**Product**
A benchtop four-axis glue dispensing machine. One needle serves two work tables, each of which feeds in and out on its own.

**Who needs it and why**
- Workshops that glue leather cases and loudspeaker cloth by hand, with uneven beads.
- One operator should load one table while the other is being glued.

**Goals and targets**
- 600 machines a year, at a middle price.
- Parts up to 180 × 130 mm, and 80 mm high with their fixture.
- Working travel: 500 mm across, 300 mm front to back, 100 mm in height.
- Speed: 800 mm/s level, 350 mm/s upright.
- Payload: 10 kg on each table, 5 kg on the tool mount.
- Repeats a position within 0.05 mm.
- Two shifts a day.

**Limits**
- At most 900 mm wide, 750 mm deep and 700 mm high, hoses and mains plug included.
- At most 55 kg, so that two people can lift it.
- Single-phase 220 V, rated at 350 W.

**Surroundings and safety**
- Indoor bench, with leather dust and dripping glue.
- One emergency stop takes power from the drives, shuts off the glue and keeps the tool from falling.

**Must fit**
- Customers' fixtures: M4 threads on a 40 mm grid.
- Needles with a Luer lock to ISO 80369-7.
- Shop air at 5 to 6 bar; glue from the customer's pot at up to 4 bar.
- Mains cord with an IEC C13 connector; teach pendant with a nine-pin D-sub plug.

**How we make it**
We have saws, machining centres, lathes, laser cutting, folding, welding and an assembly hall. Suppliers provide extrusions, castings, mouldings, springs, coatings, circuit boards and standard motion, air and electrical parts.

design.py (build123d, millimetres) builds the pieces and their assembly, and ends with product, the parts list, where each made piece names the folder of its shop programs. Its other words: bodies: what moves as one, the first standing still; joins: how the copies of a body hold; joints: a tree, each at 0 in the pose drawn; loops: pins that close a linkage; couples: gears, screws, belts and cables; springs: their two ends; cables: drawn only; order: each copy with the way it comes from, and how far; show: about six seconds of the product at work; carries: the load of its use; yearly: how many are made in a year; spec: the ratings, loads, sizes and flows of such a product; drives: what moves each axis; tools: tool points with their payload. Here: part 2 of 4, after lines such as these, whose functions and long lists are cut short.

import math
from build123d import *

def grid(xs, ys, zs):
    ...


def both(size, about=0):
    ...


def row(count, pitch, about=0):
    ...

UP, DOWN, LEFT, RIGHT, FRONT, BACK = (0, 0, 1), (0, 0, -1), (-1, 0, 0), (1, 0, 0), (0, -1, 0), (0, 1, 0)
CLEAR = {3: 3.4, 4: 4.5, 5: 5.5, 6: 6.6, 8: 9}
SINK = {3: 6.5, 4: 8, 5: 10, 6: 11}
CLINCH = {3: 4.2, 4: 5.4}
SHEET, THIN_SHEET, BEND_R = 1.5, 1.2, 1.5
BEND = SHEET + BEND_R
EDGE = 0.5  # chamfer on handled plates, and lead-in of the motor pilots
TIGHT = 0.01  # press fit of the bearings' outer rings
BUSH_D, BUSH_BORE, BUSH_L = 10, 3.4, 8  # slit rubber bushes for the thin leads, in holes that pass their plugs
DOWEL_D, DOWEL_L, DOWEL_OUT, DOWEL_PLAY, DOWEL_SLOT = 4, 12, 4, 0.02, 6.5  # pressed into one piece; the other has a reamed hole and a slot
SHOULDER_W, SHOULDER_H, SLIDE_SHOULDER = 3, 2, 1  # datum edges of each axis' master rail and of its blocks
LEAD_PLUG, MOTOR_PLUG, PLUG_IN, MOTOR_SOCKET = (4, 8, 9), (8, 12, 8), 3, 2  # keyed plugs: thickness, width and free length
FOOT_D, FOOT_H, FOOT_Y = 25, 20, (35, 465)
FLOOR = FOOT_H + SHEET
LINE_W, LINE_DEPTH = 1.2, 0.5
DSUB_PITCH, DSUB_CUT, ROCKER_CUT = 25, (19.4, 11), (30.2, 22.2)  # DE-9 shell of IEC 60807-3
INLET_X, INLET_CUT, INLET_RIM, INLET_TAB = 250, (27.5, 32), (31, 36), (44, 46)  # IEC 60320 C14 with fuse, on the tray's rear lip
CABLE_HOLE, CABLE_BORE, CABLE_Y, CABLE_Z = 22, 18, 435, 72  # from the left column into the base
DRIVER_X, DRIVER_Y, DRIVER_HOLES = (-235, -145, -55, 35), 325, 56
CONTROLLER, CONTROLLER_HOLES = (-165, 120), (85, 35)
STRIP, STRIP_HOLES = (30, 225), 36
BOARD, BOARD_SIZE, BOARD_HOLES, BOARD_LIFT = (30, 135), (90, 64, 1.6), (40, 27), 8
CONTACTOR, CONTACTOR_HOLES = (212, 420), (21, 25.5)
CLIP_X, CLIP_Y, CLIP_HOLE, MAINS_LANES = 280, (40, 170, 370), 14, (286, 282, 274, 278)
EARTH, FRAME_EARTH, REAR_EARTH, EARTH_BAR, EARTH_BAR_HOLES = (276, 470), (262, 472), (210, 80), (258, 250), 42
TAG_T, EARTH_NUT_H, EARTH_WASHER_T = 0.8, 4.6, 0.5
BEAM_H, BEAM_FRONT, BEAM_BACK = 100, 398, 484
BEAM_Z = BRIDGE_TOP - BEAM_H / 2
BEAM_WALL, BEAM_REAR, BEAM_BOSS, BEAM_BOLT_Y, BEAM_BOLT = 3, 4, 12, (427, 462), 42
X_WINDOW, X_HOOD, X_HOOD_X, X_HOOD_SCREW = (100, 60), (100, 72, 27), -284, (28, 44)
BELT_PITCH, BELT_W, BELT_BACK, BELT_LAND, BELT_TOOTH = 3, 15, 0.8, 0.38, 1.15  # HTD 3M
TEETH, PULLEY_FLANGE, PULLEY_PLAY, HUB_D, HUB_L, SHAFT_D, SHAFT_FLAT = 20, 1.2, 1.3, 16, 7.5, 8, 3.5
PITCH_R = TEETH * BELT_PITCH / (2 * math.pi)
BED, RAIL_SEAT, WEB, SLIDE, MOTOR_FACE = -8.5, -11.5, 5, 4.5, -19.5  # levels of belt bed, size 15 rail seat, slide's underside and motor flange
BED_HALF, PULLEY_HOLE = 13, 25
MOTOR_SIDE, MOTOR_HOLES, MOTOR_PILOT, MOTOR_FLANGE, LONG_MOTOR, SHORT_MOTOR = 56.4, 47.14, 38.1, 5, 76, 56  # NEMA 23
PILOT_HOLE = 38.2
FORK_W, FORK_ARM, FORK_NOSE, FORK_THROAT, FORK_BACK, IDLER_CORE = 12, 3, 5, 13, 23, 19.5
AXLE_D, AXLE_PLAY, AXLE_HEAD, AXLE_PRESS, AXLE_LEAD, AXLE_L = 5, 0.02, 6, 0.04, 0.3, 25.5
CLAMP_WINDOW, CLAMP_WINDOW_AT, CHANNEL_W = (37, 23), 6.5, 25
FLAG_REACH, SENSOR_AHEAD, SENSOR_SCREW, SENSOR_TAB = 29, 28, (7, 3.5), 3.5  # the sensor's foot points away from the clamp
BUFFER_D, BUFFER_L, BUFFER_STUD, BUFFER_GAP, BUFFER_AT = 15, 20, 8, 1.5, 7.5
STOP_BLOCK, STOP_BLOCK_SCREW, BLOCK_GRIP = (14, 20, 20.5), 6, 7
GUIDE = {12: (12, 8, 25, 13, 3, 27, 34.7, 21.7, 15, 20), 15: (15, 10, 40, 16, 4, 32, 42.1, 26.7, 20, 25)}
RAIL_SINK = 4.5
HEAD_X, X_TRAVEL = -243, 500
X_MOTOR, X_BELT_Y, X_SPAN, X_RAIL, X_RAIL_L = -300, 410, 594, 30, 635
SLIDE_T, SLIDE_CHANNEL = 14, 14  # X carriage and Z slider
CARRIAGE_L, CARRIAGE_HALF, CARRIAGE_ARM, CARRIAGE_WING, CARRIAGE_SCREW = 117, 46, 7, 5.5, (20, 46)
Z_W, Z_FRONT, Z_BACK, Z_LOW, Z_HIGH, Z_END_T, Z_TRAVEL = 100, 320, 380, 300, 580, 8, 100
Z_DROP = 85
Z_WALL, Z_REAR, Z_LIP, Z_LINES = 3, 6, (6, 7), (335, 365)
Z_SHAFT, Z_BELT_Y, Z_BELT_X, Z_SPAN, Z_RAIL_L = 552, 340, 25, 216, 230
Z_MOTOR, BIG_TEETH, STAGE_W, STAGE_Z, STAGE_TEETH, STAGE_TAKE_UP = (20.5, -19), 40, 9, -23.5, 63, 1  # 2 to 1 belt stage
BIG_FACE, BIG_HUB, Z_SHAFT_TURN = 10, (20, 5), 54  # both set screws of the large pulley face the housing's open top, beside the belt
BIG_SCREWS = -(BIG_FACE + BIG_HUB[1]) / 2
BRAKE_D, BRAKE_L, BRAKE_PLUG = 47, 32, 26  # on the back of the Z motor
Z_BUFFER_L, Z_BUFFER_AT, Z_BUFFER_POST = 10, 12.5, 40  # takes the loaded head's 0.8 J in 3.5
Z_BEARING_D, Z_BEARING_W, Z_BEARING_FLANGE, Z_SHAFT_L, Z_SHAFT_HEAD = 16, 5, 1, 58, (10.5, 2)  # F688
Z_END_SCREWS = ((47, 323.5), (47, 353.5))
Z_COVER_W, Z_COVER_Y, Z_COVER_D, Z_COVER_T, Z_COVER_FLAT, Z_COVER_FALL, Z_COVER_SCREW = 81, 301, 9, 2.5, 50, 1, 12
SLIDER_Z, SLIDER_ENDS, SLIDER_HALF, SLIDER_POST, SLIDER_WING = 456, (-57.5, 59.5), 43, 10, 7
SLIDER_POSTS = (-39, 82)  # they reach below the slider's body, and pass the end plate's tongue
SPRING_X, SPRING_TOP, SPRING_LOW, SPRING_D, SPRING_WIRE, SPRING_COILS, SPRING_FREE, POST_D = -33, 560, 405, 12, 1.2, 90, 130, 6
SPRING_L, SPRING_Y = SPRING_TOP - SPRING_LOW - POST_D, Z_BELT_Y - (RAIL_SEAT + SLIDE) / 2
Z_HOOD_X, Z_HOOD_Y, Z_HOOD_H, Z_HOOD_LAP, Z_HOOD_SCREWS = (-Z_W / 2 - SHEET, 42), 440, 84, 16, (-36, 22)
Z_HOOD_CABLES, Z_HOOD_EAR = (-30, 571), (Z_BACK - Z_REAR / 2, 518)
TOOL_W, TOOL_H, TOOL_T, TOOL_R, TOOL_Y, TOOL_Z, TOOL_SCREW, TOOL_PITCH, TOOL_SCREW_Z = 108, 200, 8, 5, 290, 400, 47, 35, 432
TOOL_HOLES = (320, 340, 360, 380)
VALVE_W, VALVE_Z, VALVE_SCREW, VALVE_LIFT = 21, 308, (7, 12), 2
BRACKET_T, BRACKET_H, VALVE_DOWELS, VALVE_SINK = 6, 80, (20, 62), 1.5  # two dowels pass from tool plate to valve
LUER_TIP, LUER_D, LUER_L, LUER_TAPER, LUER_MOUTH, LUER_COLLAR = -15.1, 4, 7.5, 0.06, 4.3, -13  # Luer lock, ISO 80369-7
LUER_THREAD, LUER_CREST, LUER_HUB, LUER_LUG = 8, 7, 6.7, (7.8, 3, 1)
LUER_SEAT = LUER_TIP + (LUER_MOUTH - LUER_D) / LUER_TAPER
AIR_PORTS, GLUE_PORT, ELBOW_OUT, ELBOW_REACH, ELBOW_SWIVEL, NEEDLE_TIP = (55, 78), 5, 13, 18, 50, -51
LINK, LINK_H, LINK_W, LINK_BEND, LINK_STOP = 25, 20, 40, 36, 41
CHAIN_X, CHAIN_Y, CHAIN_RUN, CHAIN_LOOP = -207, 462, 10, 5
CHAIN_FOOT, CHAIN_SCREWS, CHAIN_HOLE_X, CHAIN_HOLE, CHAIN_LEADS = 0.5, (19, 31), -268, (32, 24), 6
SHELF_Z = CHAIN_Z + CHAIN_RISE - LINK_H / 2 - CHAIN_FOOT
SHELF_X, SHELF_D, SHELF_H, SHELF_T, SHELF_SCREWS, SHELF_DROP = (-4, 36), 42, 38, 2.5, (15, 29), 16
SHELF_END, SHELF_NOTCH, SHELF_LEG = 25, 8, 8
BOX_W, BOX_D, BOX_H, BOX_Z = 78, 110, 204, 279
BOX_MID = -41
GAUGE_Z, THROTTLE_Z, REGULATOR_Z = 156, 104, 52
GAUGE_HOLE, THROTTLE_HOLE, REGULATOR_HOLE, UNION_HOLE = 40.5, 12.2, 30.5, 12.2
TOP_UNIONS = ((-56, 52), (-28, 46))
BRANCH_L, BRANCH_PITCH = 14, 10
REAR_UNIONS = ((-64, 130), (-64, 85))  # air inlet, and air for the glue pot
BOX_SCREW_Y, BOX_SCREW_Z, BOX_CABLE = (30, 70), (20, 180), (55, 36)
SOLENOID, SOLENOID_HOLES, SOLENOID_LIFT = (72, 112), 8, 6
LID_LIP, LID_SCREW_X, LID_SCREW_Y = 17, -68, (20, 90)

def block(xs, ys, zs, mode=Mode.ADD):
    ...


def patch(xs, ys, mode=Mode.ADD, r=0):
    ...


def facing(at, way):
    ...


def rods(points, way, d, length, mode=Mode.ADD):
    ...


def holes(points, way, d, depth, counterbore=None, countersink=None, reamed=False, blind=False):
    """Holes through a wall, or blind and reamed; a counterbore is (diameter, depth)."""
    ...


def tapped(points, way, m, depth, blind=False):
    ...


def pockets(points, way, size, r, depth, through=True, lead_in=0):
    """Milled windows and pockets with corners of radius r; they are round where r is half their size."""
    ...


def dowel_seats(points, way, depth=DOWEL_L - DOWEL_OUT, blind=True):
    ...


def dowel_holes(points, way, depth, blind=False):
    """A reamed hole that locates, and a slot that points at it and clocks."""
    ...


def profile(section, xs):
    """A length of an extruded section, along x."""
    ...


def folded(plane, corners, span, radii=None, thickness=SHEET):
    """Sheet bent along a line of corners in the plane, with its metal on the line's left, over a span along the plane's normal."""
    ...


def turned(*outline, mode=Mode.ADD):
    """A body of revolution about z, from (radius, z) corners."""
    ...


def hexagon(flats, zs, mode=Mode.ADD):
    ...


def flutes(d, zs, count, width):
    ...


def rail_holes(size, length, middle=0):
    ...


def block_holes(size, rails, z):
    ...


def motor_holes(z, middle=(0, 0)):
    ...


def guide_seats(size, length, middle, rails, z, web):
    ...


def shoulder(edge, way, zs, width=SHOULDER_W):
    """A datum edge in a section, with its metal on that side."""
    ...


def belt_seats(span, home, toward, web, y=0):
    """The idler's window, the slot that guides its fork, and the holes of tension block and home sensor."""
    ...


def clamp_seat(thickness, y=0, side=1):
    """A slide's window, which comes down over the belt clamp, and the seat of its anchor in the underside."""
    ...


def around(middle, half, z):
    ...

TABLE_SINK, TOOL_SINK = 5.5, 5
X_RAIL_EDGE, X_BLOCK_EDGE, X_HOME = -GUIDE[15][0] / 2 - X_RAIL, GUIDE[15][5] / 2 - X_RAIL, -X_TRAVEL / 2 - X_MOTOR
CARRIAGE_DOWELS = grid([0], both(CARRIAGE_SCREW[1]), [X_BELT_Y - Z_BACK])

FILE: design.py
def x_carriage_section():
    top, arm = SLIDE + SLIDE_T, both(CARRIAGE_ARM / 2, CARRIAGE_SCREW[1])
    with BuildSketch() as section:
        patch((0, CARRIAGE_HALF), (SLIDE, top))
        patch(arm, (top - CARRIAGE_WING, X_BELT_Y - Z_BACK), r=0.5)
        mirror(about=Plane.YZ)
        patch(both(CHANNEL_W / 2), (0, SLIDE_CHANNEL), Mode.SUBTRACT, 1)
        shoulder(X_BLOCK_EDGE, 1, (SLIDE - SLIDE_SHOULDER, SLIDE), -X_BLOCK_EDGE - CHANNEL_W / 2)
    return section.sketch


def make_x_carriage():
    face, seat = X_BELT_Y - Z_BACK, SLIDE + BLOCK_GRIP
    with BuildPart() as carriage:
        profile(x_carriage_section(), both(CARRIAGE_L / 2))
        screws = block_holes(15, both(X_RAIL), SLIDE + SLIDE_T)
        holes([p for p in screws if abs(p[1]) < X_RAIL], DOWN, CLEAR[3], SLIDE_T, (SINK[3], SLIDE_T - BLOCK_GRIP))
        pockets([(x, y, face) for x, y, _ in screws if abs(y) > X_RAIL], DOWN, (SINK[3], SINK[3]), SINK[3] / 2, face - seat - 2, through=False)
        holes([(x, y, seat + 2) for x, y, _ in screws if abs(y) > X_RAIL], DOWN, CLEAR[3], BLOCK_GRIP + 2)
        pockets(around((0, 0), (screws[-1][0] + 9, CARRIAGE_SCREW[1]), face), DOWN, (18, 20), 5.5, face - SLIDE - SLIDE_T, through=False)  # the arms end behind the Z housing
        clamp_seat(SLIDE_T, side=-1)
        dowel_seats(CARRIAGE_DOWELS, DOWN)
        tapped(around((0, 0), CARRIAGE_SCREW, face), DOWN, 4, 8, blind=True)
    return carriage.part


def make_x_motor_hood():
    x, y, depth = X_HOOD[0] / 2, X_HOOD[1] / 2, X_HOOD[2]
    with BuildPart() as hood:
        folded(Plane.YZ, [(BEAM_H / 2, SHEET), (y, SHEET), (y, depth), (-y, depth), (-y, SHEET), (-BEAM_H / 2, SHEET)], both(x - BEND - 0.5))
        folded(Plane.XZ, [(x, 0.5), (x, depth), (-x, depth), (-x, 0.5)], both(y - BEND - 0.5))
        holes(around((0, 0), X_HOOD_SCREW, 0), UP, 4, SHEET)
    return hood.part


# ---------------------------------------------------------------- Z unit: x runs down from the reduction shaft, z toward the front

Z_ENDS = (Z_SHAFT - Z_HIGH, Z_SHAFT - Z_LOW)
Z_AT, Z_RAIL_X, Z_UNDER = Z_SHAFT - SLIDER_Z, Z_BELT_X - X_RAIL, Z_BELT_Y - Z_BACK
Z_MIDDLE = Z_AT + Z_DROP - Z_TRAVEL / 2
Z_HOME = Z_MIDDLE - Z_TRAVEL / 2
Z_SENSOR = Z_HOME - SENSOR_AHEAD
Z_RAIL_EDGE, Z_BLOCK_EDGE = Z_RAIL_X - GUIDE[15][0] / 2, Z_RAIL_X - GUIDE[15][5] / 2
Z_BUFFER = (Z_RAIL_X, Z_BELT_Y - Z_BUFFER_AT - Z_BACK)
STAGE = Vector(0, Z_BELT_X) - Vector(Z_MOTOR)
SLIDER_FACE = Z_BELT_Y - TOOL_Y - TOOL_T
SLIDER_DOWELS = grid([SLIDER_Z - TOOL_SCREW_Z], both(TOOL_SCREW), [SLIDER_FACE])


def z_housing_section():
    half, front = Z_W / 2, Z_BELT_Y - Z_FRONT
    with BuildSketch() as section:
        patch(both(half), (Z_UNDER, front), r=1.5)
        patch(both(half - Z_WALL), (Z_UNDER + Z_REAR, RAIL_SEAT - WEB), Mode.SUBTRACT, 0.5)
        patch(both(half - Z_WALL), (RAIL_SEAT, front - Z_LIP[1]), Mode.SUBTRACT, 1)
        patch(both(half - Z_LIP[0]), (0, front), Mode.SUBTRACT)
        patch((Z_BELT_X - BED_HALF, half - 1), (RAIL_SEAT, BED))
        shoulder(Z_RAIL_EDGE, -1, (RAIL_SEAT, RAIL_SEAT + SHOULDER_H))
        for side, y, _ in grid(both(half), Z_LINES, [0]):
            patch(both(LINE_DEPTH, side), both(LINE_W / 2, Z_BELT_Y - y), Mode.SUBTRACT)
    return section.sketch


def make_z_housing():
    bed = BED - RAIL_SEAT + WEB
    with BuildPart() as housing:
        profile(z_housing_section(), Z_ENDS)
        guide_seats(15, Z_RAIL_L, Z_MIDDLE, [Z_RAIL_X], RAIL_SEAT, WEB)
        belt_seats(Z_SPAN, Z_HOME, -1, bed, Z_BELT_X)
        tapped([(Z_SHAFT - SPRING_TOP, SPRING_X, RAIL_SEAT)], DOWN, 4, WEB)
        holes(around((Z_SHAFT - BEAM_Z, 0), CARRIAGE_SCREW[::-1], BED), DOWN, SINK[4], bed)  # the key reaches the carriage screws through these
        pockets([(0, Z_BELT_X - 2, BED)], DOWN, (PULLEY_HOLE, PULLEY_HOLE + 4), 5.5, BED - RAIL_SEAT, through=False)
        holes(around((Z_SHAFT - BEAM_Z, 0), CARRIAGE_SCREW[::-1], Z_UNDER), UP, CLEAR[4], Z_REAR)
        dowel_holes(grid(both(CARRIAGE_SCREW[1], Z_SHAFT - BEAM_Z), [0], [Z_UNDER]), UP, Z_REAR)
        holes([(Z_SENSOR, Z_BELT_X, Z_UNDER)], UP, BUSH_D, Z_REAR)
        holes([(0, Z_BELT_X, Z_UNDER)], UP, Z_BEARING_D - TIGHT, RAIL_SEAT - Z_UNDER, countersink=Z_BEARING_D + 0.6, reamed=True)
        pockets([(*Z_MOTOR, Z_UNDER)], UP, (PILOT_HOLE + STAGE_TAKE_UP,) * 2, (PILOT_HOLE + STAGE_TAKE_UP) / 2, Z_REAR, lead_in=EDGE)  # the motor slides on its screws to tighten the belt
        tapped(motor_holes(Z_UNDER, Z_MOTOR), UP, 4, Z_REAR)
        tapped([(Z_SHAFT - Z_HOOD_EAR[1], -Z_W / 2, Z_BELT_Y - Z_HOOD_EAR[0])], BACK, 3, 6, blind=True)
        for end, way in zip(Z_ENDS, (RIGHT, LEFT)):
            tapped([(end, side * x, Z_BELT_Y - y) for side in both(1) for x, y in Z_END_SCREWS], way, 3, 6, blind=True)
    return housing.part


def z_slider_section():
    top, wing = SLIDE + SLIDE_T, Z_BELT_Y - Z_FRONT + 1.5
    with BuildSketch() as section:
        patch((0, SLIDER_HALF), (SLIDE, top))
        patch((SLIDER_HALF - SLIDER_POST, SLIDER_HALF), (top, wing + SLIDER_WING))
        patch((SLIDER_HALF - SLIDER_POST, TOOL_SCREW + SLIDER_POST / 2), (wing, wing + SLIDER_WING), r=0.8)
        patch(both(SLIDER_POST / 2, TOOL_SCREW), (wing, SLIDER_FACE), r=0.8)
        mirror(about=Plane.YZ)
        patch(both(CHANNEL_W / 2, Z_BELT_X), (0, SLIDE_CHANNEL), Mode.SUBTRACT, 1)
        shoulder(Z_BLOCK_EDGE, -1, (SLIDE - SLIDE_SHOULDER, SLIDE))
    return section.sketch


def make_z_slider():
    top = SLIDE + SLIDE_T
    with BuildPart() as slider:
        profile(z_slider_section(), (SLIDER_ENDS[0], SLIDER_POSTS[1]))
        pockets([(SLIDER_ENDS[1] + 15, 0, SLIDE - SLIDE_SHOULDER)], UP, (30, 2 * SLIDER_HALF + 1), 5.5, 25.5, through=False)  # only the posts run on below
        pockets(grid([SLIDER_POSTS[0] - 13], both(SLIDER_HALF - 0.5), [SLIDER_FACE]), DOWN, (26, 32), 5.5, SLIDER_FACE - top, through=False)  # and end behind the tool plate
        holes(block_holes(15, [Z_RAIL_X], top), DOWN, CLEAR[3], SLIDE_T, (SINK[3], SLIDE_T - BLOCK_GRIP))
        clamp_seat(SLIDE_T, Z_BELT_X, -1)
        tapped(grid(row(4, TOOL_PITCH, SLIDER_Z - TOOL_SCREW_Z), both(TOOL_SCREW), [SLIDER_FACE]), DOWN, 5, 10.5, blind=True)
        dowel_seats(SLIDER_DOWELS, DOWN)
        tapped([(SLIDER_Z - SPRING_LOW, SPRING_X, SLIDE)], UP, 4, 6, blind=True)
    return slider.part


def z_cover_section():
    half = Z_COVER_W / 2
    with BuildSketch() as section:
        Polygon((0, -Z_COVER_D), (half, -Z_COVER_D), (half, -Z_COVER_FALL), (Z_COVER_FLAT / 2, 0), (0, 0), align=None)
        fillet(section.vertices().sort_by_distance((half, 0, 0))[0], 3)
        mirror(about=Plane.YZ)
        patch(both(half - 2), (-2 * Z_COVER_D, -Z_COVER_T), Mode.SUBTRACT, 1.5)
    return section.sketch


Z_COVER_SCREWS = grid(both((Z_HIGH - Z_LOW + Z_END_T) / 2), both(Z_COVER_SCREW), [0])
Z_PLATE_SCREWS = [(side * x, y - Z_BACK) for side in both(1) for x, y in Z_END_SCREWS]


def make_z_cover():
    with BuildPart() as cover:
        profile(z_cover_section(), both((Z_HIGH - Z_LOW) / 2 + Z_END_T))
        holes(Z_COVER_SCREWS, DOWN, 3.8, Z_COVER_T)
    return cover.part


def make_z_end_plate():
    """Closes either end of the housing, and carries the cover on its tongue."""
    nose = Z_COVER_Y + Z_COVER_T - Z_BACK
    with BuildPart() as plate:
        with BuildSketch() as outline:
            patch(both(Z_W / 2), (Z_FRONT - Z_BACK, 0))
            patch(both(Z_COVER_W / 2 - 2.5), (nose, 0))
            corners = outline.vertices()
            inside = [v for v in corners if abs(v.X) < Z_W / 2 and v.Y > nose + 1]
            outside = [(v.X, v.Y, 0) for v in corners if v not in inside]
            fillet(inside, 5.5)
            fillet([outline.vertices().sort_by_distance(p)[0] for p in outside], 1.5)
        extrude(amount=Z_END_T)
        holes([(x, y, Z_END_T) for x, y in Z_PLATE_SCREWS], DOWN, CLEAR[3], Z_END_T)
        tapped(grid(Z_HOOD_SCREWS, [-Z_HOOD_LAP / 2], [Z_END_T]), DOWN, 3, Z_END_T)
        tapped([(*Z_BUFFER, Z_END_T)], DOWN, 4, Z_END_T)
        tapped(grid(both(Z_COVER_SCREW), [nose], [Z_END_T / 2]), BACK, 3, 7, blind=True)
    return plate.part


Z_SHAFT_FLATS = (STAGE_Z + BIG_SCREWS - Z_UNDER + Z_BEARING_FLANGE, Z_SHAFT_L - 3)


def make_z_shaft():
    head, r = Z_SHAFT_HEAD[0] / 2, SHAFT_D / 2
    with BuildPart() as shaft:
        turned((0, -Z_SHAFT_HEAD[1]), (head, -Z_SHAFT_HEAD[1]), (head, 0), (r, 0), (r, Z_SHAFT_L - EDGE), (r - EDGE, Z_SHAFT_L), (0, Z_SHAFT_L))
        pockets(grid([0], [SHAFT_D / 2], Z_SHAFT_FLATS), FRONT, (20, 7), 3.2, SHAFT_D / 2 - SHAFT_FLAT, through=False)  # flats for the set screws
    return shaft.part


def make_z_motor_hood():
    """Its origin is the top rear edge of the Z unit."""
    depth, (left, right) = Z_HOOD_Y - Z_BACK, Z_HOOD_X
    with BuildPart() as hood:
        folded(Plane.YZ, [(depth, -Z_HOOD_H), (depth, SHEET), (-Z_HOOD_LAP, SHEET)], (left + BEND + 0.5, right - BEND - 0.5))
        folded(Plane.XY, [(right, 0), (right, depth), (left, depth), (left, 0)], (-Z_HOOD_H, SHEET - BEND - 0.5))
        ear = (left, Z_HOOD_EAR[0] - Z_BACK, Z_HOOD_EAR[1] - Z_HIGH - Z_END_T)
        block((left, left + SHEET), (ear[1] - 6, 0), both(7, ear[2]))
        holes([ear], RIGHT, 4, SHEET)
        brake = (Z_MOTOR[1], depth, Z_SHAFT - Z_MOTOR[0] - Z_HIGH - Z_END_T)
        rods([brake], FRONT, BRAKE_D + 2, SHEET, Mode.SUBTRACT)  # the hood comes down astride the brake
        block(both(BRAKE_D / 2 + 1, brake[0]), both(SHEET, depth), (-Z_HOOD_H, brake[2]), Mode.SUBTRACT)
        holes([(Z_HOOD_CABLES[0], depth, Z_HOOD_CABLES[1] - Z_HIGH - Z_END_T)], FRONT, CABLE_HOLE, SHEET)
        holes(grid(Z_HOOD_SCREWS, [-Z_HOOD_LAP / 2], [0]), UP, 4, SHEET)
        holes(grid(SHELF_SCREWS, [depth], [SHELF_Z - SHELF_DROP - Z_HIGH - Z_END_T]), FRONT, CLINCH[3], SHEET)
    return hood.part


SHELF_NUTS = grid([CHAIN_X - HEAD_X - x for x in CHAIN_SCREWS], [CHAIN_Y - Z_HOOD_Y], [-SHELF_T])


def make_chain_bracket():
    with BuildPart() as bracket:
        folded(Plane.YZ, [(SHELF_D, 0), (0, 0), (0, -SHELF_H)], SHELF_X, [SHELF_T], SHELF_T)
        block((SHELF_END, SHELF_X[1]), (0, SHELF_D), (-SHELF_NOTCH, 0), Mode.SUBTRACT)  # room for the last link to bend down
        block((SHELF_X[0], SHELF_LEG), (0, SHELF_D), (-SHELF_H, -SHELF_NOTCH), Mode.SUBTRACT)  # and for the brake
        holes(grid(SHELF_SCREWS, [0], [-SHELF_DROP]), BACK, CLEAR[3], SHELF_T)
        holes(SHELF_NUTS, UP, CLINCH[4], SHELF_T)
    return bracket.part


TOOL_SCREWS = grid(both(TOOL_SCREW), row(4, TOOL_PITCH, TOOL_SCREW_Z - TOOL_Z), [TOOL_T])
BRACKET_SCREWS = grid([0], [z - VALVE_Z for z in TOOL_HOLES[1::2]], [BRACKET_T])


def make_tool_plate():
    with BuildPart() as plate:
        with BuildSketch():
            RectangleRounded(TOOL_W, TOOL_H, TOOL_R)
        extrude(amount=TOOL_T)
        chamfer(plate.edges().group_by(Axis.Z)[-1], EDGE)
        holes(TOOL_SCREWS, DOWN, CLEAR[5], TOOL_T, (SINK[5], TOOL_SINK))
        tapped(grid([0], [z - TOOL_Z for z in TOOL_HOLES], [TOOL_T]), DOWN, 4, TOOL_T)
        dowel_holes(grid(both(TOOL_SCREW), [TOOL_SCREW_Z - TOOL_Z], [0]), UP, DOWEL_OUT + 0.5, blind=True)
        dowel_holes(grid([0], [VALVE_Z + z - TOOL_Z for z in VALVE_DOWELS], [TOOL_T]), DOWN, DOWEL_OUT, blind=True)
    return plate.part


def make_valve_bracket():
    with BuildPart() as bracket:
        with BuildSketch():
            patch(both(VALVE_W / 2), (0, BRACKET_H), r=2)
        extrude(amount=BRACKET_T)
        holes(BRACKET_SCREWS, DOWN, CLEAR[4], BRACKET_T, countersink=9.4)
        tapped(grid(both(VALVE_SCREW[0]), [VALVE_SCREW[1]], [BRACKET_T]), DOWN, 3, BRACKET_T)
        dowel_seats(grid([0], VALVE_DOWELS, [BRACKET_T]), DOWN, BRACKET_T, blind=False)
    return bracket.part


def make_balance_spring():
    """Takes the bare slide's weight off the motor; the brake holds the load."""
    return ring(SPRING_D - 2 * SPRING_WIRE, SPRING_D, SPRING_L)


# ---------------------------------------------------------------- air box and board


def make_air_box():
    gap = BEND + 0.5
    with BuildPart() as box:
        folded(Plane.XY, [(-BOX_W, 0), (0, 0), (0, BOX_D), (-BOX_W, BOX_D)], (gap, BOX_H - gap))
        folded(Plane.XZ, [(-BOX_W, 0), (0, 0), (0, BOX_H), (-BOX_W, BOX_H)], (gap - BOX_D, -gap))
        for y in (0, BOX_D - SHEET):  # front and back overlap the corners
            block((-BOX_W, -gap), (y, y + SHEET), (0, BOX_H))
        for z in (0, BOX_H - SHEET):
            block((-BOX_W, -gap), (SHEET + 0.5, BOX_D - SHEET - 0.5), (z, z + SHEET))
            holes(grid([LID_SCREW_X], LID_SCREW_Y, [z]), UP, 4, SHEET)
        for z, d in ((GAUGE_Z, GAUGE_HOLE), (THROTTLE_Z, THROTTLE_HOLE), (REGULATOR_Z, REGULATOR_HOLE)):
            holes([(BOX_MID, 0, z)], BACK, d, SHEET)
        holes([(x, y, BOX_H) for x, y in TOP_UNIONS], DOWN, UNION_HOLE, SHEET)
        holes([(x, BOX_D, z) for x, z in REAR_UNIONS], FRONT, UNION_HOLE, SHEET)
        holes(grid([0], BOX_SCREW_Y, BOX_SCREW_Z), LEFT, CLEAR[4], SHEET)
        holes([(0, *BOX_CABLE)], LEFT, BUSH_D + 0.5, SHEET)
        holes(grid([0], [SOLENOID[0]], both(SOLENOID_HOLES, SOLENOID[1])), LEFT, CLINCH[3], SHEET)
    return box.part


def make_air_box_lid():
    low, high = SHEET, BOX_H - SHEET
    with BuildPart() as lid:
        folded(Plane.XZ, [(LID_LIP, high), (0, high), (0, low), (LID_LIP, low)], (SHEET + 0.5 - BOX_D, -SHEET - 0.5))
        rods([(BOX_W + TOP_UNIONS[0][0], TOP_UNIONS[0][1], high)], DOWN, 20, SHEET, Mode.SUBTRACT)  # clears the union's nut
        holes(grid([BOX_W + LID_SCREW_X], LID_SCREW_Y, (low, high - SHEET)), UP, CLINCH[3], SHEET)
    return lid.part


def make_interface_board():
    with BuildPart() as board:
        with BuildSketch():
            Rectangle(*BOARD_SIZE[:2])
        extrude(amount=BOARD_SIZE[2])
        holes(around((0, 0), BOARD_HOLES, 0), UP, 3.2, BOARD_SIZE[2])
    return board.part


# ---------------------------------------------------------------- bought: fasteners and bearings

# Head diameter, head height and key, by standard and thread
HEADS = {"ISO4762": {3: (5.5, 3, 2.5), 4: (7, 4, 3), 5: (8.5, 5, 4), 6: (10, 6, 5)}, "ISO7380": {3: (5.7, 1.65, 2), 4: (7.6, 2.2, 2.5)}, "ISO7045": {3: (5.6, 2.4, 3)}, "ISO10642": {4: (8.96, 2.48, 2.5)}}
STANDARDS = {"Cap": "ISO4762", "Button": "ISO7380", "Pan": "ISO7045", "Countersunk": "ISO10642"}

def make_screw(standard, m, length):
    d, high, key = HEADS[standard][m]
    with BuildPart() as screw:
        turned((0, -length), (0.38 * m, -length), (m / 2, 0.12 * m - length), (m / 2, 0), (0, 0))
        if standard == "ISO4762":
            turned((0, 0), (d / 2, 0), (d / 2, 0.9 * high), (0.45 * d, high), (0, high))
        elif standard == "ISO10642":
            turned((0, -high), (m / 2, -high), (d / 2, 0), (0, 0))
        else:
            rim = high * (0.4 if standard == "ISO7045" else 0.15)
            with BuildSketch(Plane.XZ):
                with BuildLine():
                    Polyline((0.22 * d, high), (0, high), (0, 0), (d / 2, 0), (d / 2, rim))
                    RadiusArc((0.22 * d, high), (d / 2, rim), 0.55 * d)
                make_face()
            revolve(axis=Axis.Z)
        top = 0 if standard == "ISO10642" else high
        if standard == "ISO7045":
            block(both(key / 2), both(0.35), (top - 1.4, top), Mode.SUBTRACT)
            block(both(0.35), both(key / 2), (top - 1.4, top), Mode.SUBTRACT)
        else:
            hexagon(key, (top - 0.55 * high, top), Mode.SUBTRACT)
    return screw.part


def make_set_screw(length):
    """M3, with its origin on the top face."""
    with BuildPart() as screw:
        turned((0, -length), (1, -length), (1.5, 0.5 - length), (1.5, 0), (0, 0))
        hexagon(1.5, (-1.5, 0), Mode.SUBTRACT)
    return screw.part


def ring(bore, d, high):
    with BuildPart() as washer:
        turned((bore / 2, 0), (d / 2, 0), (d / 2, high), (bore / 2, high))
    return washer.part


def make_nut(m, flats, high):
    with BuildPart() as nut:
        hexagon(flats, (0, high))
        Cylinder(m / 2, 3 * high, mode=Mode.SUBTRACT)
    return nut.part


def make_clinch_nut(m, d, high):
    with BuildPart() as nut:
        turned((m / 2, -0.9), (CLINCH[m] / 2, -0.9), (CLINCH[m] / 2, 0), (d / 2, 0), (d / 2, high), (m / 2, high))
    return nut.part


def make_pin(d, length):
    with BuildPart() as pin:
        rods([(0, 0, 0)], UP, d, length)
        chamfer(pin.edges().filter_by(GeomType.CIRCLE), 0.1 * d)
    return pin.part


def make_flanged_outer_ring():
    with BuildPart() as outer:
        turned((5.5, 0), (9, 0), (9, Z_BEARING_FLANGE), (Z_BEARING_D / 2, Z_BEARING_FLANGE), (Z_BEARING_D / 2, Z_BEARING_W), (5.5, Z_BEARING_W))
    return outer.part


def make_z_bearing_inner_ring():
    with BuildPart() as inner:
        add(ring(SHAFT_D, 10.9, Z_BEARING_W))
        chamfer(inner.edges().filter_by(GeomType.CIRCLE).group_by(SortBy.RADIUS)[0], 0.25)
    return inner.part


def make_foot():
    with BuildPart() as foot:
        turned((0, -FLOOR), (0.42 * FOOT_D, -FLOOR), (FOOT_D / 2, FOOT_H - FLOOR), (FOOT_D / 2, 0), (4, 0), (4, 20), (0, 20))
    return foot.part


def make_buffer(length):
    """Rubber bonded to a steel stud."""
    r = BUFFER_D / 2
    with BuildPart() as buffer:
        turned((0, -BUFFER_STUD), (2, -BUFFER_STUD), (2, 0), (r, 0), (r, length - EDGE), (r - EDGE, length), (0, length))
    return buffer.part


def make_buffer_post():
    with BuildPart() as post:
        hexagon(8, (0, Z_BUFFER_POST))
        rods([(0, 0, 0)], DOWN, 4, BUFFER_STUD)
        rods([(0, 0, Z_BUFFER_POST)], DOWN, 4, 10, Mode.SUBTRACT)
    return post.part


def make_flange_nut():
    with BuildPart() as nut:
        hexagon(7, (0, EARTH_NUT_H))
        turned((0, 0), (5, 0), (5, 0.8), (3.5, 1.4), (0, 1.4))
        rods([(0, 0, 0)], UP, 4, EARTH_NUT_H, Mode.SUBTRACT)
    return nut.part


def plug_nose(size, at, mode=Mode.ADD):
    """The part of a plug that enters its socket; one corner is cut off as a key."""
    x, y = (v / 2 - 0.5 + TIGHT * (mode == Mode.ADD) for v in size[:2])
    with BuildSketch(at) as nose:
        Polygon((-x, -y), (x, -y), (x, y - 1.5), (x - 1.5, y), (-x, y), align=None)
    extrude(nose.sketch, PLUG_IN, dir=at.z_dir, mode=mode)


def make_plug(size):
    with BuildPart() as plug:
        block(both(size[0] / 2), both(size[1] / 2), (-size[2], 0))
        plug_nose(size, Plane.XY)
    return plug.part


def make_spring_post():
    r = POST_D / 2
    with BuildPart() as post:
        turned((0, -4.5), (2, -4.5), (2, 0), (r, 0), (r, 7), (1.8, 7), (1.8, 9), (r, 9), (r, 14.5), (0, 14.5))
        hexagon(2.5, (12, 14.5), Mode.SUBTRACT)
    return post.part


# ---------------------------------------------------------------- bought: guides and drives


def rail_section(size, play=0):
    half, high = GUIDE[size][0] / 2 + play, GUIDE[size][1]
    with BuildSketch() as section:
        Polygon((0, -play), (half, -play), (half, 0.45 * high), (half - 1, 0.58 * high), (half - 1, 0.68 * high), (half, 0.8 * high), (half, high + play), (0, high + play), align=None)
        mirror(about=Plane.YZ)
    return section.sketch


def make_rail(size, length):
    with BuildPart() as rail:
        profile(rail_section(size), both(length / 2))
        holes(grid(rail_holes(size, length), [0], [GUIDE[size][1]]), DOWN, 3.5, GUIDE[size][1], (6, RAIL_SINK))
    return rail.part


def make_guide_block(size):
    high, gap, width, length, steel, along, across = GUIDE[size][3:]
    with BuildPart() as guide:
        block(both(steel / 2), both(width / 2), (gap, high))
        block(both(length / 2), both(width / 2 - 0.4), (gap, high - 0.5))
        extrude(Plane.YZ * rail_section(size, 0.03), length, both=True, mode=Mode.SUBTRACT)
        rods(around((0, 0), (along / 2, across / 2), high), DOWN, 3, 4, Mode.SUBTRACT)
    return guide.part


def motor_socket(length):
    return Plane((MOTOR_SIDE / 2 + MOTOR_SOCKET, 0, 8 - length), x_dir=UP, z_dir=LEFT)


BRAKE_SOCKET = Plane((-BRAKE_D / 2, 0, -SHORT_MOTOR - BRAKE_PLUG), x_dir=UP, z_dir=RIGHT)


def make_motor(length):
    """NEMA 23: the flange's face lies on z = 0, and the socket faces +x."""
    half = MOTOR_SIDE / 2
    with BuildPart() as motor:
        with BuildSketch():
            RectangleRounded(MOTOR_SIDE, MOTOR_SIDE, 4)
        extrude(amount=-length)
        with BuildSketch(Plane.XY.offset(-MOTOR_FLANGE)):
            with GridLocations(MOTOR_SIDE, MOTOR_SIDE, 2, 2):
                RectangleRounded(19, 19, 4.8)
        extrude(amount=-length, mode=Mode.SUBTRACT)
        rods([(0, 0, 0)], UP, MOTOR_PILOT, 1.6)
        rods([(0, 0, 1.6)], DOWN, SHAFT_D + 0.06, 30, Mode.SUBTRACT)
        rods(motor_holes(0), DOWN, 5.1, MOTOR_FLANGE, Mode.SUBTRACT)
        block((half, half + MOTOR_SOCKET), both(7), (3 - length, 13 - length))
        plug_nose(MOTOR_PLUG, motor_socket(length), Mode.SUBTRACT)
    return motor.part


def make_z_brake():
    """Sold on its motor; its springs close it, and 24 V opens it."""
    with BuildPart() as brake:
        rods([(0, 0, -SHORT_MOTOR)], DOWN, BRAKE_D, BRAKE_L)
        chamfer(brake.edges().group_by(Axis.Z)[0], 1)
        block((-BRAKE_D / 2, 0), both(5), both(4, BRAKE_SOCKET.origin.Z))
        plug_nose(LEAD_PLUG, BRAKE_SOCKET, Mode.SUBTRACT)
    return brake.part


def make_motor_shaft():
    with BuildPart() as shaft:
        turned((0, -28.3), (SHAFT_D / 2, -28.3), (SHAFT_D / 2, 20.5), (SHAFT_D / 2 - 0.5, 21), (0, 21))
        block(both(SHAFT_D), (SHAFT_FLAT, SHAFT_D), (3, 21), Mode.SUBTRACT)
    return shaft.part


def tip_radius(teeth):
    return teeth * BELT_PITCH / (2 * math.pi) - BELT_LAND


def toothed(teeth, half):
    r = tip_radius(teeth)
    with BuildSketch() as rim:
        Circle(r)
        with PolarLocations(r - 0.1, teeth, 180 / teeth):
            Circle(BELT_TOOTH, mode=Mode.SUBTRACT)
    extrude(rim.sketch, half, both=True)


def pulley_bore(bore, low, high, set_screws=None):
    turned((0, low), (bore / 2 + 0.3, low), (bore / 2, low + 0.3), (bore / 2, high - 0.3), (bore / 2 + 0.3, high), (0, high), mode=Mode.SUBTRACT)
    for way in (BACK, RIGHT) if set_screws else ():
        rods([(0, 0, set_screws)], way, 3, HUB_D, Mode.SUBTRACT)


def make_pulley(belt, hub=HUB_L, bore=SHAFT_D):
    """HTD 3M, with the belt's middle on z = 0 and the hub below."""
    half = (belt + PULLEY_PLAY) / 2
    with BuildPart() as pulley:
        toothed(TEETH, half)
        rods(grid([0], [0], (half, -half - PULLEY_FLANGE)), UP, round(2 * tip_radius(TEETH) + 4.5), PULLEY_FLANGE)
        if hub:
            rods([(0, 0, -half - PULLEY_FLANGE)], DOWN, HUB_D, hub)
        pulley_bore(bore, -half - PULLEY_FLANGE - hub, half + PULLEY_FLANGE, hub and -half - PULLEY_FLANGE - hub / 2)
    return pulley.part


def make_z_reduction_pulley():
    with BuildPart() as pulley:
        toothed(BIG_TEETH, BIG_FACE / 2)
        rods([(0, 0, -BIG_FACE / 2)], DOWN, *BIG_HUB)
        pulley_bore(SHAFT_D, -BIG_FACE / 2 - BIG_HUB[1], BIG_FACE / 2, BIG_SCREWS)
    return pulley.part


def make_idler_core():
    """The inner rings of the idler's two bearings, with their spacer and end collars."""
    with BuildPart() as core:
        rods([(0, 0, -IDLER_CORE / 2)], UP, 7, IDLER_CORE)
        pulley_bore(AXLE_D, *both(IDLER_CORE / 2))
    return core.part


def make_belt(span, width=BELT_W, second=TEETH):
    """HTD 3M round a 20-tooth pulley at the origin and a second one at x = span."""
    r1, r2 = PITCH_R, tip_radius(second) + BELT_LAND
    lean = math.asin((r1 - r2) / span)
    straight, wrap = span * math.cos(lean), r2 * (math.pi - 2 * lean)
    length = 2 * straight + wrap + r1 * (math.pi + 2 * lean)
    count = round(length / BELT_PITCH)

    def point(s, out):
        if s < straight:
            return (r1 + out) * math.sin(lean) + s * math.cos(lean), (r1 + out) * math.cos(lean) - s * math.sin(lean)
        if s < straight + wrap:
            turn = math.pi / 2 - lean - (s - straight) / r2
            return span + (r2 + out) * math.cos(turn), (r2 + out) * math.sin(turn)
        if s <= 2 * straight + wrap:
            x, y = point(min(2 * straight + wrap - s, straight - 1e-9), out)
            return x, -y
        turn = lean - math.pi / 2 - (s - 2 * straight - wrap) / r1
        return (r1 + out) * math.cos(turn), (r1 + out) * math.sin(turn)

    tooth = ((-1.05, 0), (-0.45, BELT_TOOTH), (0.45, BELT_TOOTH), (1.05, 0))
    ends = [point(s, BELT_BACK) for s in (0, straight, straight + wrap, 2 * straight + wrap)]
    with BuildPart() as belt:
        with BuildLine() as back:
            Line(*ends[:2])
            ThreePointArc(ends[1], (span + r2 + BELT_BACK, 0), ends[2])
            Line(*ends[2:])
            ThreePointArc(ends[3], (-r1 - BELT_BACK, 0), ends[0])
        teeth = Wire.make_polygon([point((k + 0.5) * length / count + s, -BELT_LAND - deep) for k in range(count) for s, deep in tooth])
        extrude(Pos(0, 0, -width / 2) * Face(back.wire(), [teeth]), width, dir=UP)
    return belt.part


def link_eyes():
    """The outer cheeks of a drag chain link, with their eyes on the y axis."""
    half, outer = LINK_H / 2, LINK_W / 2
    for y in (-outer, outer - 2.4):
        rods([(0, y, 0)], BACK, LINK_H, 2.4)
        block((0, LINK - half - 0.3), (y, y + 2.4), both(half))
        rods([(0, y, 0)], BACK, 6.3, 2.4, Mode.SUBTRACT)


def link_pins(x):
    """The inner cheeks, with their pins at x."""
    half, inner = LINK_H / 2, LINK_W / 2 - 5
    for side in both(1):
        rods([(x, side * inner, 0)], (0, side, 0), LINK_H, 2.4)
        rods([(x, side * inner, 0)], (0, side, 0), 6, 4.8)
        block((x - LINK + half + 0.3, x), (side * inner, side * (inner + 2.4)), both(half))
        block((x - LINK + half + 0.3, x - half - 0.3), (side * inner, side * LINK_W / 2), both(half))


def link_bars(x):
    """The inner cross bar, and the lugs that end the bend."""
    half, inner = LINK_H / 2, LINK_W / 2 - 5
    block(both(2.2, x), both(inner), (half - 2.5, half))
    block(both(5, x), both(inner - 0.2), (half - 2.5, half))
    for side in both(1):
        block(both(LINK / 2 - half * math.tan(math.radians(LINK_STOP / 2)), x), (side * (inner - 4), side * (inner - 0.2)), (half - 2.5, half))


def make_chain_link():
    half, inner = LINK_H / 2, LINK_W / 2 - 5
    with BuildPart() as link:
        link_eyes()
        link_pins(LINK)
        link_bars(LINK / 2)
        block(both(2.2, LINK / 2), both(inner), (-half, 2.5 - half))
        block((0.5, LINK - 0.5), both(inner - 0.2), (-half, 2.5 - half))
    return link.part


def cable_comb(xs, floor):
    """The end bracket's strain relief, which pinches the leads of motor, brake and sensor."""
    block(xs, both(11), (floor, -0.3 * floor))
    for y, width in ((-CHAIN_LEADS, 4.7), (0, 2.8), (CHAIN_LEADS, 2.8)):
        block(xs, both(width / 2, y), both(3), Mode.SUBTRACT)


def make_chain_fixed_end():
    half = LINK_H / 2
    with BuildPart() as end:
        link_pins(0)
        link_bars(-LINK / 2)
        block((-38, -14.7), both(LINK_W / 2), both(half), Mode.SUBTRACT)
        block((-38, -half - 0.3), both(LINK_W / 2), (-half - CHAIN_FOOT, 2.5 - half))
        cable_comb((-38, -35.5), -half)
        rods(grid([-x for x in CHAIN_SCREWS], [0], [0]), DOWN, CLEAR[4], LINK_H, Mode.SUBTRACT)
    return end.part


def make_chain_moving_end():
    half = LINK_H / 2
    with BuildPart() as end:
        link_eyes()
        block((half + 0.3, 38), both(LINK_W / 2), (half - 2.5, half + CHAIN_FOOT))
        cable_comb((35.5, 38), half)
        rods(grid(CHAIN_SCREWS, [0], [0]), UP, CLEAR[4], LINK_H, Mode.SUBTRACT)
    return end.part


# ---------------------------------------------------------------- bought: valve and air. The valve's origin is the underside of its glue chamber.


def make_valve_body():
    half = VALVE_W / 2
    with BuildPart() as body:
        block(both(half), both(half), (0, 25))
        chamfer(body.edges().filter_by(Axis.Z), 0.8)
        block(both(9.5), (-4, half), (25, 42))
        block(both(7), (-4, 6), (25, 42), Mode.SUBTRACT)  # the open yoke
        hexagon(9, (25, 30))
        root, flank = LUER_TIP + LUER_L, LUER_SEAT - LUER_LUG[2]
        turned((0, 0), (4.5, 0), (4.5, -4), (6, -4), (6, LUER_COLLAR), (LUER_CREST / 2, LUER_COLLAR), (LUER_CREST / 2, flank), (LUER_THREAD / 2, flank), (LUER_THREAD / 2, root),
               ((LUER_D + LUER_TAPER * LUER_L) / 2, root), (LUER_D / 2, LUER_TIP), (0, LUER_TIP))  # outlet with a male Luer lock, ISO 80369-7
        for side in both(1):
            block(both(LUER_LUG[1] / 2 + 0.3), (side * 3, side * LUER_THREAD / 2), (LUER_COLLAR, flank), Mode.SUBTRACT)
        turned((0, LUER_TIP), (0.8, LUER_TIP), (0.8, 0), (2, 1.2), (4, 1.2), (4, 9), (2.03, 9), (2.03, 30), (0, 30), mode=Mode.SUBTRACT)
        rods([(0, 0, GLUE_PORT)], LEFT, 4, half, Mode.SUBTRACT)
        rods([(-half, 0, GLUE_PORT)], RIGHT, 8, 5.5, Mode.SUBTRACT)
        rods(grid(both(VALVE_SCREW[0]), [-half], [VALVE_SCREW[1]]), BACK, CLEAR[3], VALVE_W, Mode.SUBTRACT)
        rods(grid(both(VALVE_SCREW[0]), [-half], [VALVE_SCREW[1]]), BACK, 5.8, VALVE_SINK, Mode.SUBTRACT)
        rods([(0, half, VALVE_DOWELS[0])], FRONT, DOWEL_D + DOWEL_PLAY, 3.5, Mode.SUBTRACT)
    return body.part


def make_valve_cylinder():
    half = VALVE_W / 2
    with BuildPart() as cylinder:
        block(both(half), both(half), (42, 86))
        fillet(cylinder.edges().filter_by(Axis.Z), 4)
        fillet(cylinder.edges().group_by(Axis.Z)[-1], 2)
        turned((0, 42), (2.03, 42), (2.03, 52), (6, 52), (6, 81), (0, 81), mode=Mode.SUBTRACT)
        rods(grid([-half], [0], AIR_PORTS), RIGHT, 5, 6, Mode.SUBTRACT)
        rods([(0, 0, 81)], UP, 6, 5, Mode.SUBTRACT)
        with BuildSketch(facing((0, half, VALVE_DOWELS[1]), FRONT)):
            SlotOverall(DOWEL_SLOT, DOWEL_D + DOWEL_PLAY, rotation=90)
        extrude(amount=3.3, mode=Mode.SUBTRACT)
    return cylinder.part


def make_valve_rod():
    with BuildPart() as rod:
        turned((0, 0), (0.8, 0), (2, 1.2), (2, 62), (5.97, 62), (5.97, 68), (0, 68))
    return rod.part


def make_valve_adjuster():
    with BuildPart() as adjuster:
        turned((0, 68 + VALVE_LIFT), (3, 68 + VALVE_LIFT), (3, 86), (8, 86), (8, 90), (6, 90), (6, 92), (8, 92), (8, 99), (7, 100), (0, 100))
        flutes(16, (92, 100), 20, 0.8)
    return adjuster.part


def make_needle():
    """Female Luer lock, ISO 80369-7: a quarter turn of its lugs in the valve's collar draws it onto the cone."""
    throat = (LUER_MOUTH - LUER_TAPER * LUER_L) / 2
    with BuildPart() as needle:
        rods([(0, 0, LUER_SEAT)], DOWN, LUER_LUG[0], LUER_LUG[2])
        block(both(LUER_LUG[0]), both(LUER_LUG[1] / 2), (LUER_COLLAR, 0), Mode.INTERSECT)
        turned((0, LUER_SEAT), (LUER_HUB / 2, LUER_SEAT), (LUER_HUB / 2, LUER_COLLAR - 0.3), (6, -18), (5.5, -25), (2, -33), (0.6, -35), (0.6, NEEDLE_TIP), (0, NEEDLE_TIP))
        turned((0, LUER_SEAT), (LUER_MOUTH / 2, LUER_SEAT), (throat, LUER_SEAT - LUER_L), (throat, -24), (0.4, -30), (0.4, NEEDLE_TIP), (0, NEEDLE_TIP), mode=Mode.SUBTRACT)
    return needle.part


def make_elbow(thread, flats, d, tube, reach):
    """Its stud points to -z, and the tube goes in from +x."""
    with BuildPart() as elbow:
        rods([(0, 0, 0)], DOWN, thread, 4)
        hexagon(flats, (0, 4))
        rods([(0, 0, 4)], UP, flats, ELBOW_OUT - 4)
        rods([(-flats / 2 - 1, 0, ELBOW_OUT)], RIGHT, flats + 2, reach)
        rods([(reach - 9, 0, ELBOW_OUT)], RIGHT, d, 9)
        rods([(0, 0, -4)], UP, thread / 2, ELBOW_OUT + 4, Mode.SUBTRACT)
        rods([(-thread / 4 - 0.5, 0, ELBOW_OUT)], RIGHT, tube - 2, reach, Mode.SUBTRACT)
        rods([(reach, 0, ELBOW_OUT)], LEFT, tube, 8, Mode.SUBTRACT)
    return elbow.part


def make_union():
    """Panel parts seat on z = 0, and face +z."""
    with BuildPart() as union:
        turned((0, -17), (5, -17), (5, -12), (6, -12), (6, 4), (5.5, 4), (5.5, 10), (0, 10))
        hexagon(14, (0, 4))
        turned((0, -17), (2, -17), (2, -10), (1.5, -10), (1.5, 2), (3, 2), (3, 10), (0, 10), mode=Mode.SUBTRACT)
    return union.part


def make_air_branch():
    """Its stem plugs into the inlet union."""
    with BuildPart() as branch:
        with BuildSketch():
            SlotCenterToCenter(2 * BRANCH_PITCH, 10, rotation=90)
        extrude(amount=-BRANCH_L)
        rods([(0, 0, 0)], UP, 4, 7)
        rods([(0, 0, -4)], UP, 2.5, 11, Mode.SUBTRACT)
        rods([(0, -BRANCH_PITCH, -4)], BACK, 3, 2 * BRANCH_PITCH, Mode.SUBTRACT)
        rods(grid([0], row(3, BRANCH_PITCH), [-2]), DOWN, 4, BRANCH_L, Mode.SUBTRACT)
    return branch.part


def make_gauge():
    with BuildPart() as gauge:
        turned((0, -36), (5, -36), (5, -22), (20, -22), (20, 0), (22.5, 0), (22.5, 5), (21, 7), (19, 7), (19, 1), (0, 1))
        rods([(0, 0, -36)], UP, 4, 8, Mode.SUBTRACT)
    return gauge.part


def make_gauge_dial():
    with BuildPart() as dial:
        rods([(0, 0, 1)], UP, 38, 1)
        with Locations((0, 0, 2)):
            with PolarLocations(16, 11, -45, 297):
                Box(4, 0.6, 0.6, mode=Mode.SUBTRACT)
        rods([(0, 0, 2)], UP, 5, 1.5)
        with Locations(Rot(0, 0, 225) * Pos(5, 0, 3)):
            Box(20, 1.2, 0.6)
    return dial.part


def make_gauge_glass():
    with BuildPart() as glass:
        rods([(0, 0, 5)], UP, 38, 1.5)
    return glass.part


def make_throttle():
    """Needle valve with the suck-back ejector on its outlet: air and vacuum ports on top, and the exhaust behind."""
    with BuildPart() as throttle:
        turned((0, -50), (5.5, -50), (5.5, -26), (6, -26), (6, 0), (4, 0), (4, 9), (0, 9))
        hexagon(16, (0, 4))
        rods([(0, 0, 9)], DOWN, 4.06, 15, Mode.SUBTRACT)
        rods([(0, 0, -50)], UP, 4, 8, Mode.SUBTRACT)
        rods(grid([0], [6], (-20, -36)), FRONT, 4, 4, Mode.SUBTRACT)
    return throttle.part


def make_throttle_knob():
    with BuildPart() as knob:
        turned((0, -5.9), (2, -5.9), (2, 9.1), (6.5, 9.1), (6.5, 18), (5.5, 19), (0, 19))
        flutes(13, (10, 19), 18, 0.8)
    return knob.part


def make_regulator():
    with BuildPart() as regulator:
        block(both(20), both(20), (-40, -SHEET))
        chamfer(regulator.edges().filter_by(Axis.Z), 5)
        rods([(0, 0, -SHEET)], UP, 30, 10)
        rods([(0, 0, 8.5)], DOWN, 10.06, 15, Mode.SUBTRACT)
        rods([(0, -8, -40), (-11, 10, -40), (11, 10, -40)], UP, 4, 8, Mode.SUBTRACT)
    return regulator.part


def make_regulator_nut():
    with BuildPart() as nut:
        turned((15, 0), (20, 0), (20, 6), (19, 7), (15, 7))
        flutes(40, (1.5, 7), 16, 2)
    return nut.part


def make_regulator_knob():
    with BuildPart() as knob:
        turned((0, -6.4), (5, -6.4), (5, 8.6), (14.5, 8.6), (14, 34), (12.5, 36), (0, 36))
        flutes(29, (16, 36), 14, 2)
    return knob.part


def make_solenoid_valve():
    """Lies on z = 0, with its coil at +x; the push-in ports face +z, and the exhausts +y: one has a silencer, the other takes a tube."""
    with BuildPart() as valve:
        block((-35, 30), both(13.5), (0, 18))
        block((30, 42), both(10), (1, 17))
        block((42, 62), both(12), (0, 22))
        rods(grid(both(16), [13.5], [9]), BACK, 10, 9)
        rods([(-16, 22.5, 9)], FRONT, 4, 8, Mode.SUBTRACT)
        rods([(-24, -6, 18), (-24, 6, 18), (20, 0, 18)], UP, 10, 6)
        rods([(-24, -6, 24), (-24, 6, 24), (20, 0, 24)], DOWN, 4, 8, Mode.SUBTRACT)
        rods(grid(both(SOLENOID_HOLES), [0], [0]), UP, 3.3, 18, Mode.SUBTRACT)
    return valve.part


# ---------------------------------------------------------------- bought: electrics


def make_button_plug(tabs, thick, depth):
    """Insulated socket that pushes onto a button's tabs."""
    with BuildPart() as plug:
        block(both(7), both(thick / 2), (-depth - 1, 0))
        for x, y, _ in tabs:
            block(both(0.25 - TIGHT, x), both(1.4, y), (-depth, 0), Mode.SUBTRACT)
    return plug.part


BUTTON_TABS, STOP_TABS, ROCKER_TABS = grid(both(4.75), [0], [0]), grid(both(4), both(3.5), [0]), grid(both(5), both(5.5), [0])


def make_button_body():
    with BuildPart() as body:
        turned((0, -30), (8, -30), (8, -16), (9.5, -16), (9.5, 0), (11, 0), (11, 0.8), (9.5, 2), (7.3, 2), (7.3, -8.5), (0, -8.5))
        for x, _, _ in BUTTON_TABS:
            block(both(0.25, x), both(1.4), (-37, -30))
    return body.part


def make_button_cap():
    with BuildPart() as cap:
        turned((0, -6), (7.25, -6), (7.25, 2), (6.9, 2.3), (0, 2.3))
    return cap.part


def make_stop_body():
    with BuildPart() as body:
        turned((0, -28), (7.8, -28), (7.8, -10), (8, -10), (8, 0), (10, 0), (10, 5), (5.05, 5), (5.05, -8), (0, -8))
        for x, y, _ in STOP_TABS:
            block(both(0.25, x), both(1.4, y), (-34, -28))
    return body.part


def make_stop_head():
    with BuildPart() as head:
        with BuildSketch(Plane.XZ) as half:
            with BuildLine():
                Polyline((0, 24), (0, -4), (5, -4), (5, 9), (9, 9), (15, 13), (15, 20.5))
                RadiusArc((0, 24), (15, 20.5), 34)
            make_face()
            fillet(half.vertices().sort_by_distance((15, 20.5, 0))[0], 2)
        revolve(axis=Axis.Z)
    return head.part


def snap_body(rim, thick, cut, depth):
    """A rim on the panel, a body through its cut-out, and a snap behind at each end."""
    block(both(rim[0] / 2), both(rim[1] / 2), (0, thick))
    block(both(cut[0] / 2 - 0.1), both(cut[1] / 2 - 0.1), (-depth, 0))
    with BuildSketch(Plane.XZ) as snaps:
        Polygon((cut[0] / 2 - 0.2, -9), (cut[0] / 2 + 0.5, -SHEET), (cut[0] / 2 - 0.2, -SHEET), align=None)
        mirror(about=Plane.YZ)
    extrude(snaps.sketch, 4, both=True)


def make_boot(cut, depth, tabs):
    """Soft cap over the live tabs of a snap-in part, with a hole for each wire."""
    with BuildPart() as boot:
        block(both(cut[0] / 2 + 1.4), both(cut[1] / 2 + 1.4), (-depth, -10))
        block(both(cut[0] / 2 - 0.1 - TIGHT), both(cut[1] / 2 - 0.1 - TIGHT), (1.5 - depth, -10), Mode.SUBTRACT)
        rods([(*tab[:2], -depth) for tab in tabs], UP, 3.2, 1.5, Mode.SUBTRACT)
    return boot.part


def make_rocker_housing():
    with BuildPart() as housing:
        snap_body((32, 25), 2.2, ROCKER_CUT, 17)
        block(both(13), both(9.5), (-7, 3), Mode.SUBTRACT)
        rods([(0, -10.5, -1)], BACK, 3.1, 21, Mode.SUBTRACT)
        for x, y, _ in ROCKER_TABS:
            block(both(0.4, x), both(3.15, y), (-26, -17))
    return housing.part


def make_rocker():
    with BuildPart() as rocker:
        with BuildSketch(Plane.XZ):
            Polygon((-11.5, -3), (11.5, -3), (12, 2.6), (0, 3.6), (-11.5, 7), align=None)
        extrude(amount=9.3, both=True)
        rods([(0, -10.4, -1)], BACK, 3, 20.8)
    return rocker.part


def make_pendant_socket():
    """DE-9 socket; its flange lies behind the panel."""
    with BuildPart() as socket:
        block(both(15.4), both(6.25), (-SHEET - 1, -SHEET))
        block(both(9.5), both(5.3), (-12, -SHEET))
        rods(grid(both(DSUB_PITCH / 2), [0], [-SHEET]), DOWN, 5.5, 5)
        with BuildSketch(Plane.XY.offset(-SHEET)) as shell:
            Polygon((-7.3, -3.95), (7.3, -3.95), (8.7, 3.95), (-8.7, 3.95), align=None)
            fillet(shell.vertices(), 2)
        extrude(amount=6)
        rods(grid(row(5, 2.77), [1.42], [4.5]) + grid(row(4, 2.77), [-1.42], [4.5]), DOWN, 1.1, 5, Mode.SUBTRACT)
        rods(grid(both(DSUB_PITCH / 2), [0], [0]), DOWN, 3, 8, Mode.SUBTRACT)
    return socket.part


def make_jack_screw():
    with BuildPart() as screw:
        hexagon(4.75, (0, 4.8))
        rods([(0, 0, 0)], DOWN, 3, 6)
        rods([(0, 0, 4.8)], DOWN, 2.8, 4, Mode.SUBTRACT)
    return screw.part


INLET_TABS = ((-7, 0), (7, 0), (0, 9))  # live, neutral, earth


def make_mains_inlet():
    with BuildPart() as inlet:
        snap_body(INLET_RIM, 3, INLET_CUT, 24)
        block(both(12.2), both(8.2, 5), (-14, 3), Mode.SUBTRACT)
        block(both(11), both(3.5, -10.2), (2.5, 3), Mode.SUBTRACT)  # fuse drawer
        for x, y in INLET_TABS:
            block(both(0.4, x), both(3.15, y), (-32, -24))
    return inlet.part


def make_mains_plug():
    with BuildPart() as plug:
        block(both(12.2 + TIGHT), both(8.2 + TIGHT, 5), (-14, 4))  # IEC 60320 C13
        block(both(14), both(10, 5), (4, 30))
        rods([(0, 5, 30)], UP, 11, 18)
        rods([(0, 5, 20)], UP, 6.8, 28, Mode.SUBTRACT)  # the sleeve is moulded on the cord, and grips it
    return plug.part


def make_supply(width, length, screws, m, ways):
    """Enclosed supply with a row of screw terminals at +y."""
    with BuildPart() as supply:
        block(both(width / 2), both(length / 2), (0, 30))
        block(both(width / 2), (length / 2 - 17, length / 2), (6, 30), Mode.SUBTRACT)
        block(both(ways * 4.75), (length / 2 - 15, length / 2 - 2), (6, 16))
        rods(grid(row(ways, 9.5), [length / 2 - 8], [16]), UP, 6.5, 2)
        for x in row(9, 7):
            block(both(1.5, x), both(length / 5, -10), (29, 30), Mode.SUBTRACT)
        rods(around((0, 0), screws, 0), UP, m, 5, Mode.SUBTRACT)
    return supply.part


CASE_FLANGE = 3


def make_driver():
    with BuildPart() as driver:
        block(both(37.75), both(59), (0, CASE_FLANGE))
        block(both(37.75), both(51), (0, 26))
        for x in row(8, 8):
            block(both(2, x), both(30), (20, 26), Mode.SUBTRACT)
        for x, y, half in ((-15, -42, 14), (20, -42, 7), (0, 42, 12)):  # plugs for signals, supply and motor
            block(both(half, x), both(5, y), (26, 34))
        rods(grid([0], both(DRIVER_HOLES), [0]), UP, 3.6, CASE_FLANGE, Mode.SUBTRACT)
    return driver.part


def make_controller():
    with BuildPart() as controller:
        block(both(90), both(50), (0, CASE_FLANGE))
        block(both(80), both(50), (0, 24))
        for y in both(42):
            block(both(72), both(5, y), (24, 32))
        rods(around((0, 0), CONTROLLER_HOLES, 0), UP, 3.6, CASE_FLANGE, Mode.SUBTRACT)
    return controller.part


def make_terminal_strip():
    with BuildPart() as strip:
        block(both(41), both(11), (0, CASE_FLANGE))
        block(both(30), both(11), (0, 14))
        rods(grid(row(5, 11), both(5.5), [14]), UP, 6.5, 2)
        rods(grid(both(STRIP_HOLES), [0], [0]), UP, 3.6, CASE_FLANGE, Mode.SUBTRACT)
    return strip.part


def make_contactor():
    with BuildPart() as contactor:
        block(both(26), both(29), (0, CASE_FLANGE))
        block(both(26), both(22), (0, 28))
        block(both(26), both(13), (0, 46))
        rods(grid(row(5, 9.5), both(17.5), [28]), UP, 6.5, 2)
        rods(around((0, 0), CONTACTOR_HOLES, 0)[1:3], UP, 3.6, CASE_FLANGE, Mode.SUBTRACT)
    return contactor.part


def make_earth_bar():
    with BuildPart() as bar:
        block(both(4), both(EARTH_BAR_HOLES + 4), (0, CASE_FLANGE))
        block(both(4), both(37), (0, 10))
        rods(grid([0], row(9, 8), [10]), UP, 6, 2)
        rods(grid([0], both(EARTH_BAR_HOLES), [0]), UP, 3.6, CASE_FLANGE, Mode.SUBTRACT)
    return bar.part


def make_wire_clip():
    with BuildPart() as clip:
        block((-CLIP_HOLE - 4, 0), both(5), (0, CASE_FLANGE))
        block(both(10), both(5), (0, 5))
        block(both(7.8), both(5), (0, 3.2), Mode.SUBTRACT)
        rods([(-CLIP_HOLE, 0, 0)], UP, 3.6, CASE_FLANGE, Mode.SUBTRACT)
    return clip.part


def make_beam_grommet():
    with BuildPart() as grommet:
        for z, lip, high in ((0, 0, BEAM_WALL), (BEAM_WALL, 2, 1)):
            with BuildSketch(Plane.XY.offset(z)):
                RectangleRounded(*[size + 2 * lip for size in CHAIN_HOLE], 5.5 + lip)
                RectangleRounded(*[size - 2 for size in CHAIN_HOLE], 4.5, mode=Mode.SUBTRACT)
            extrude(amount=high)
    return grommet.part
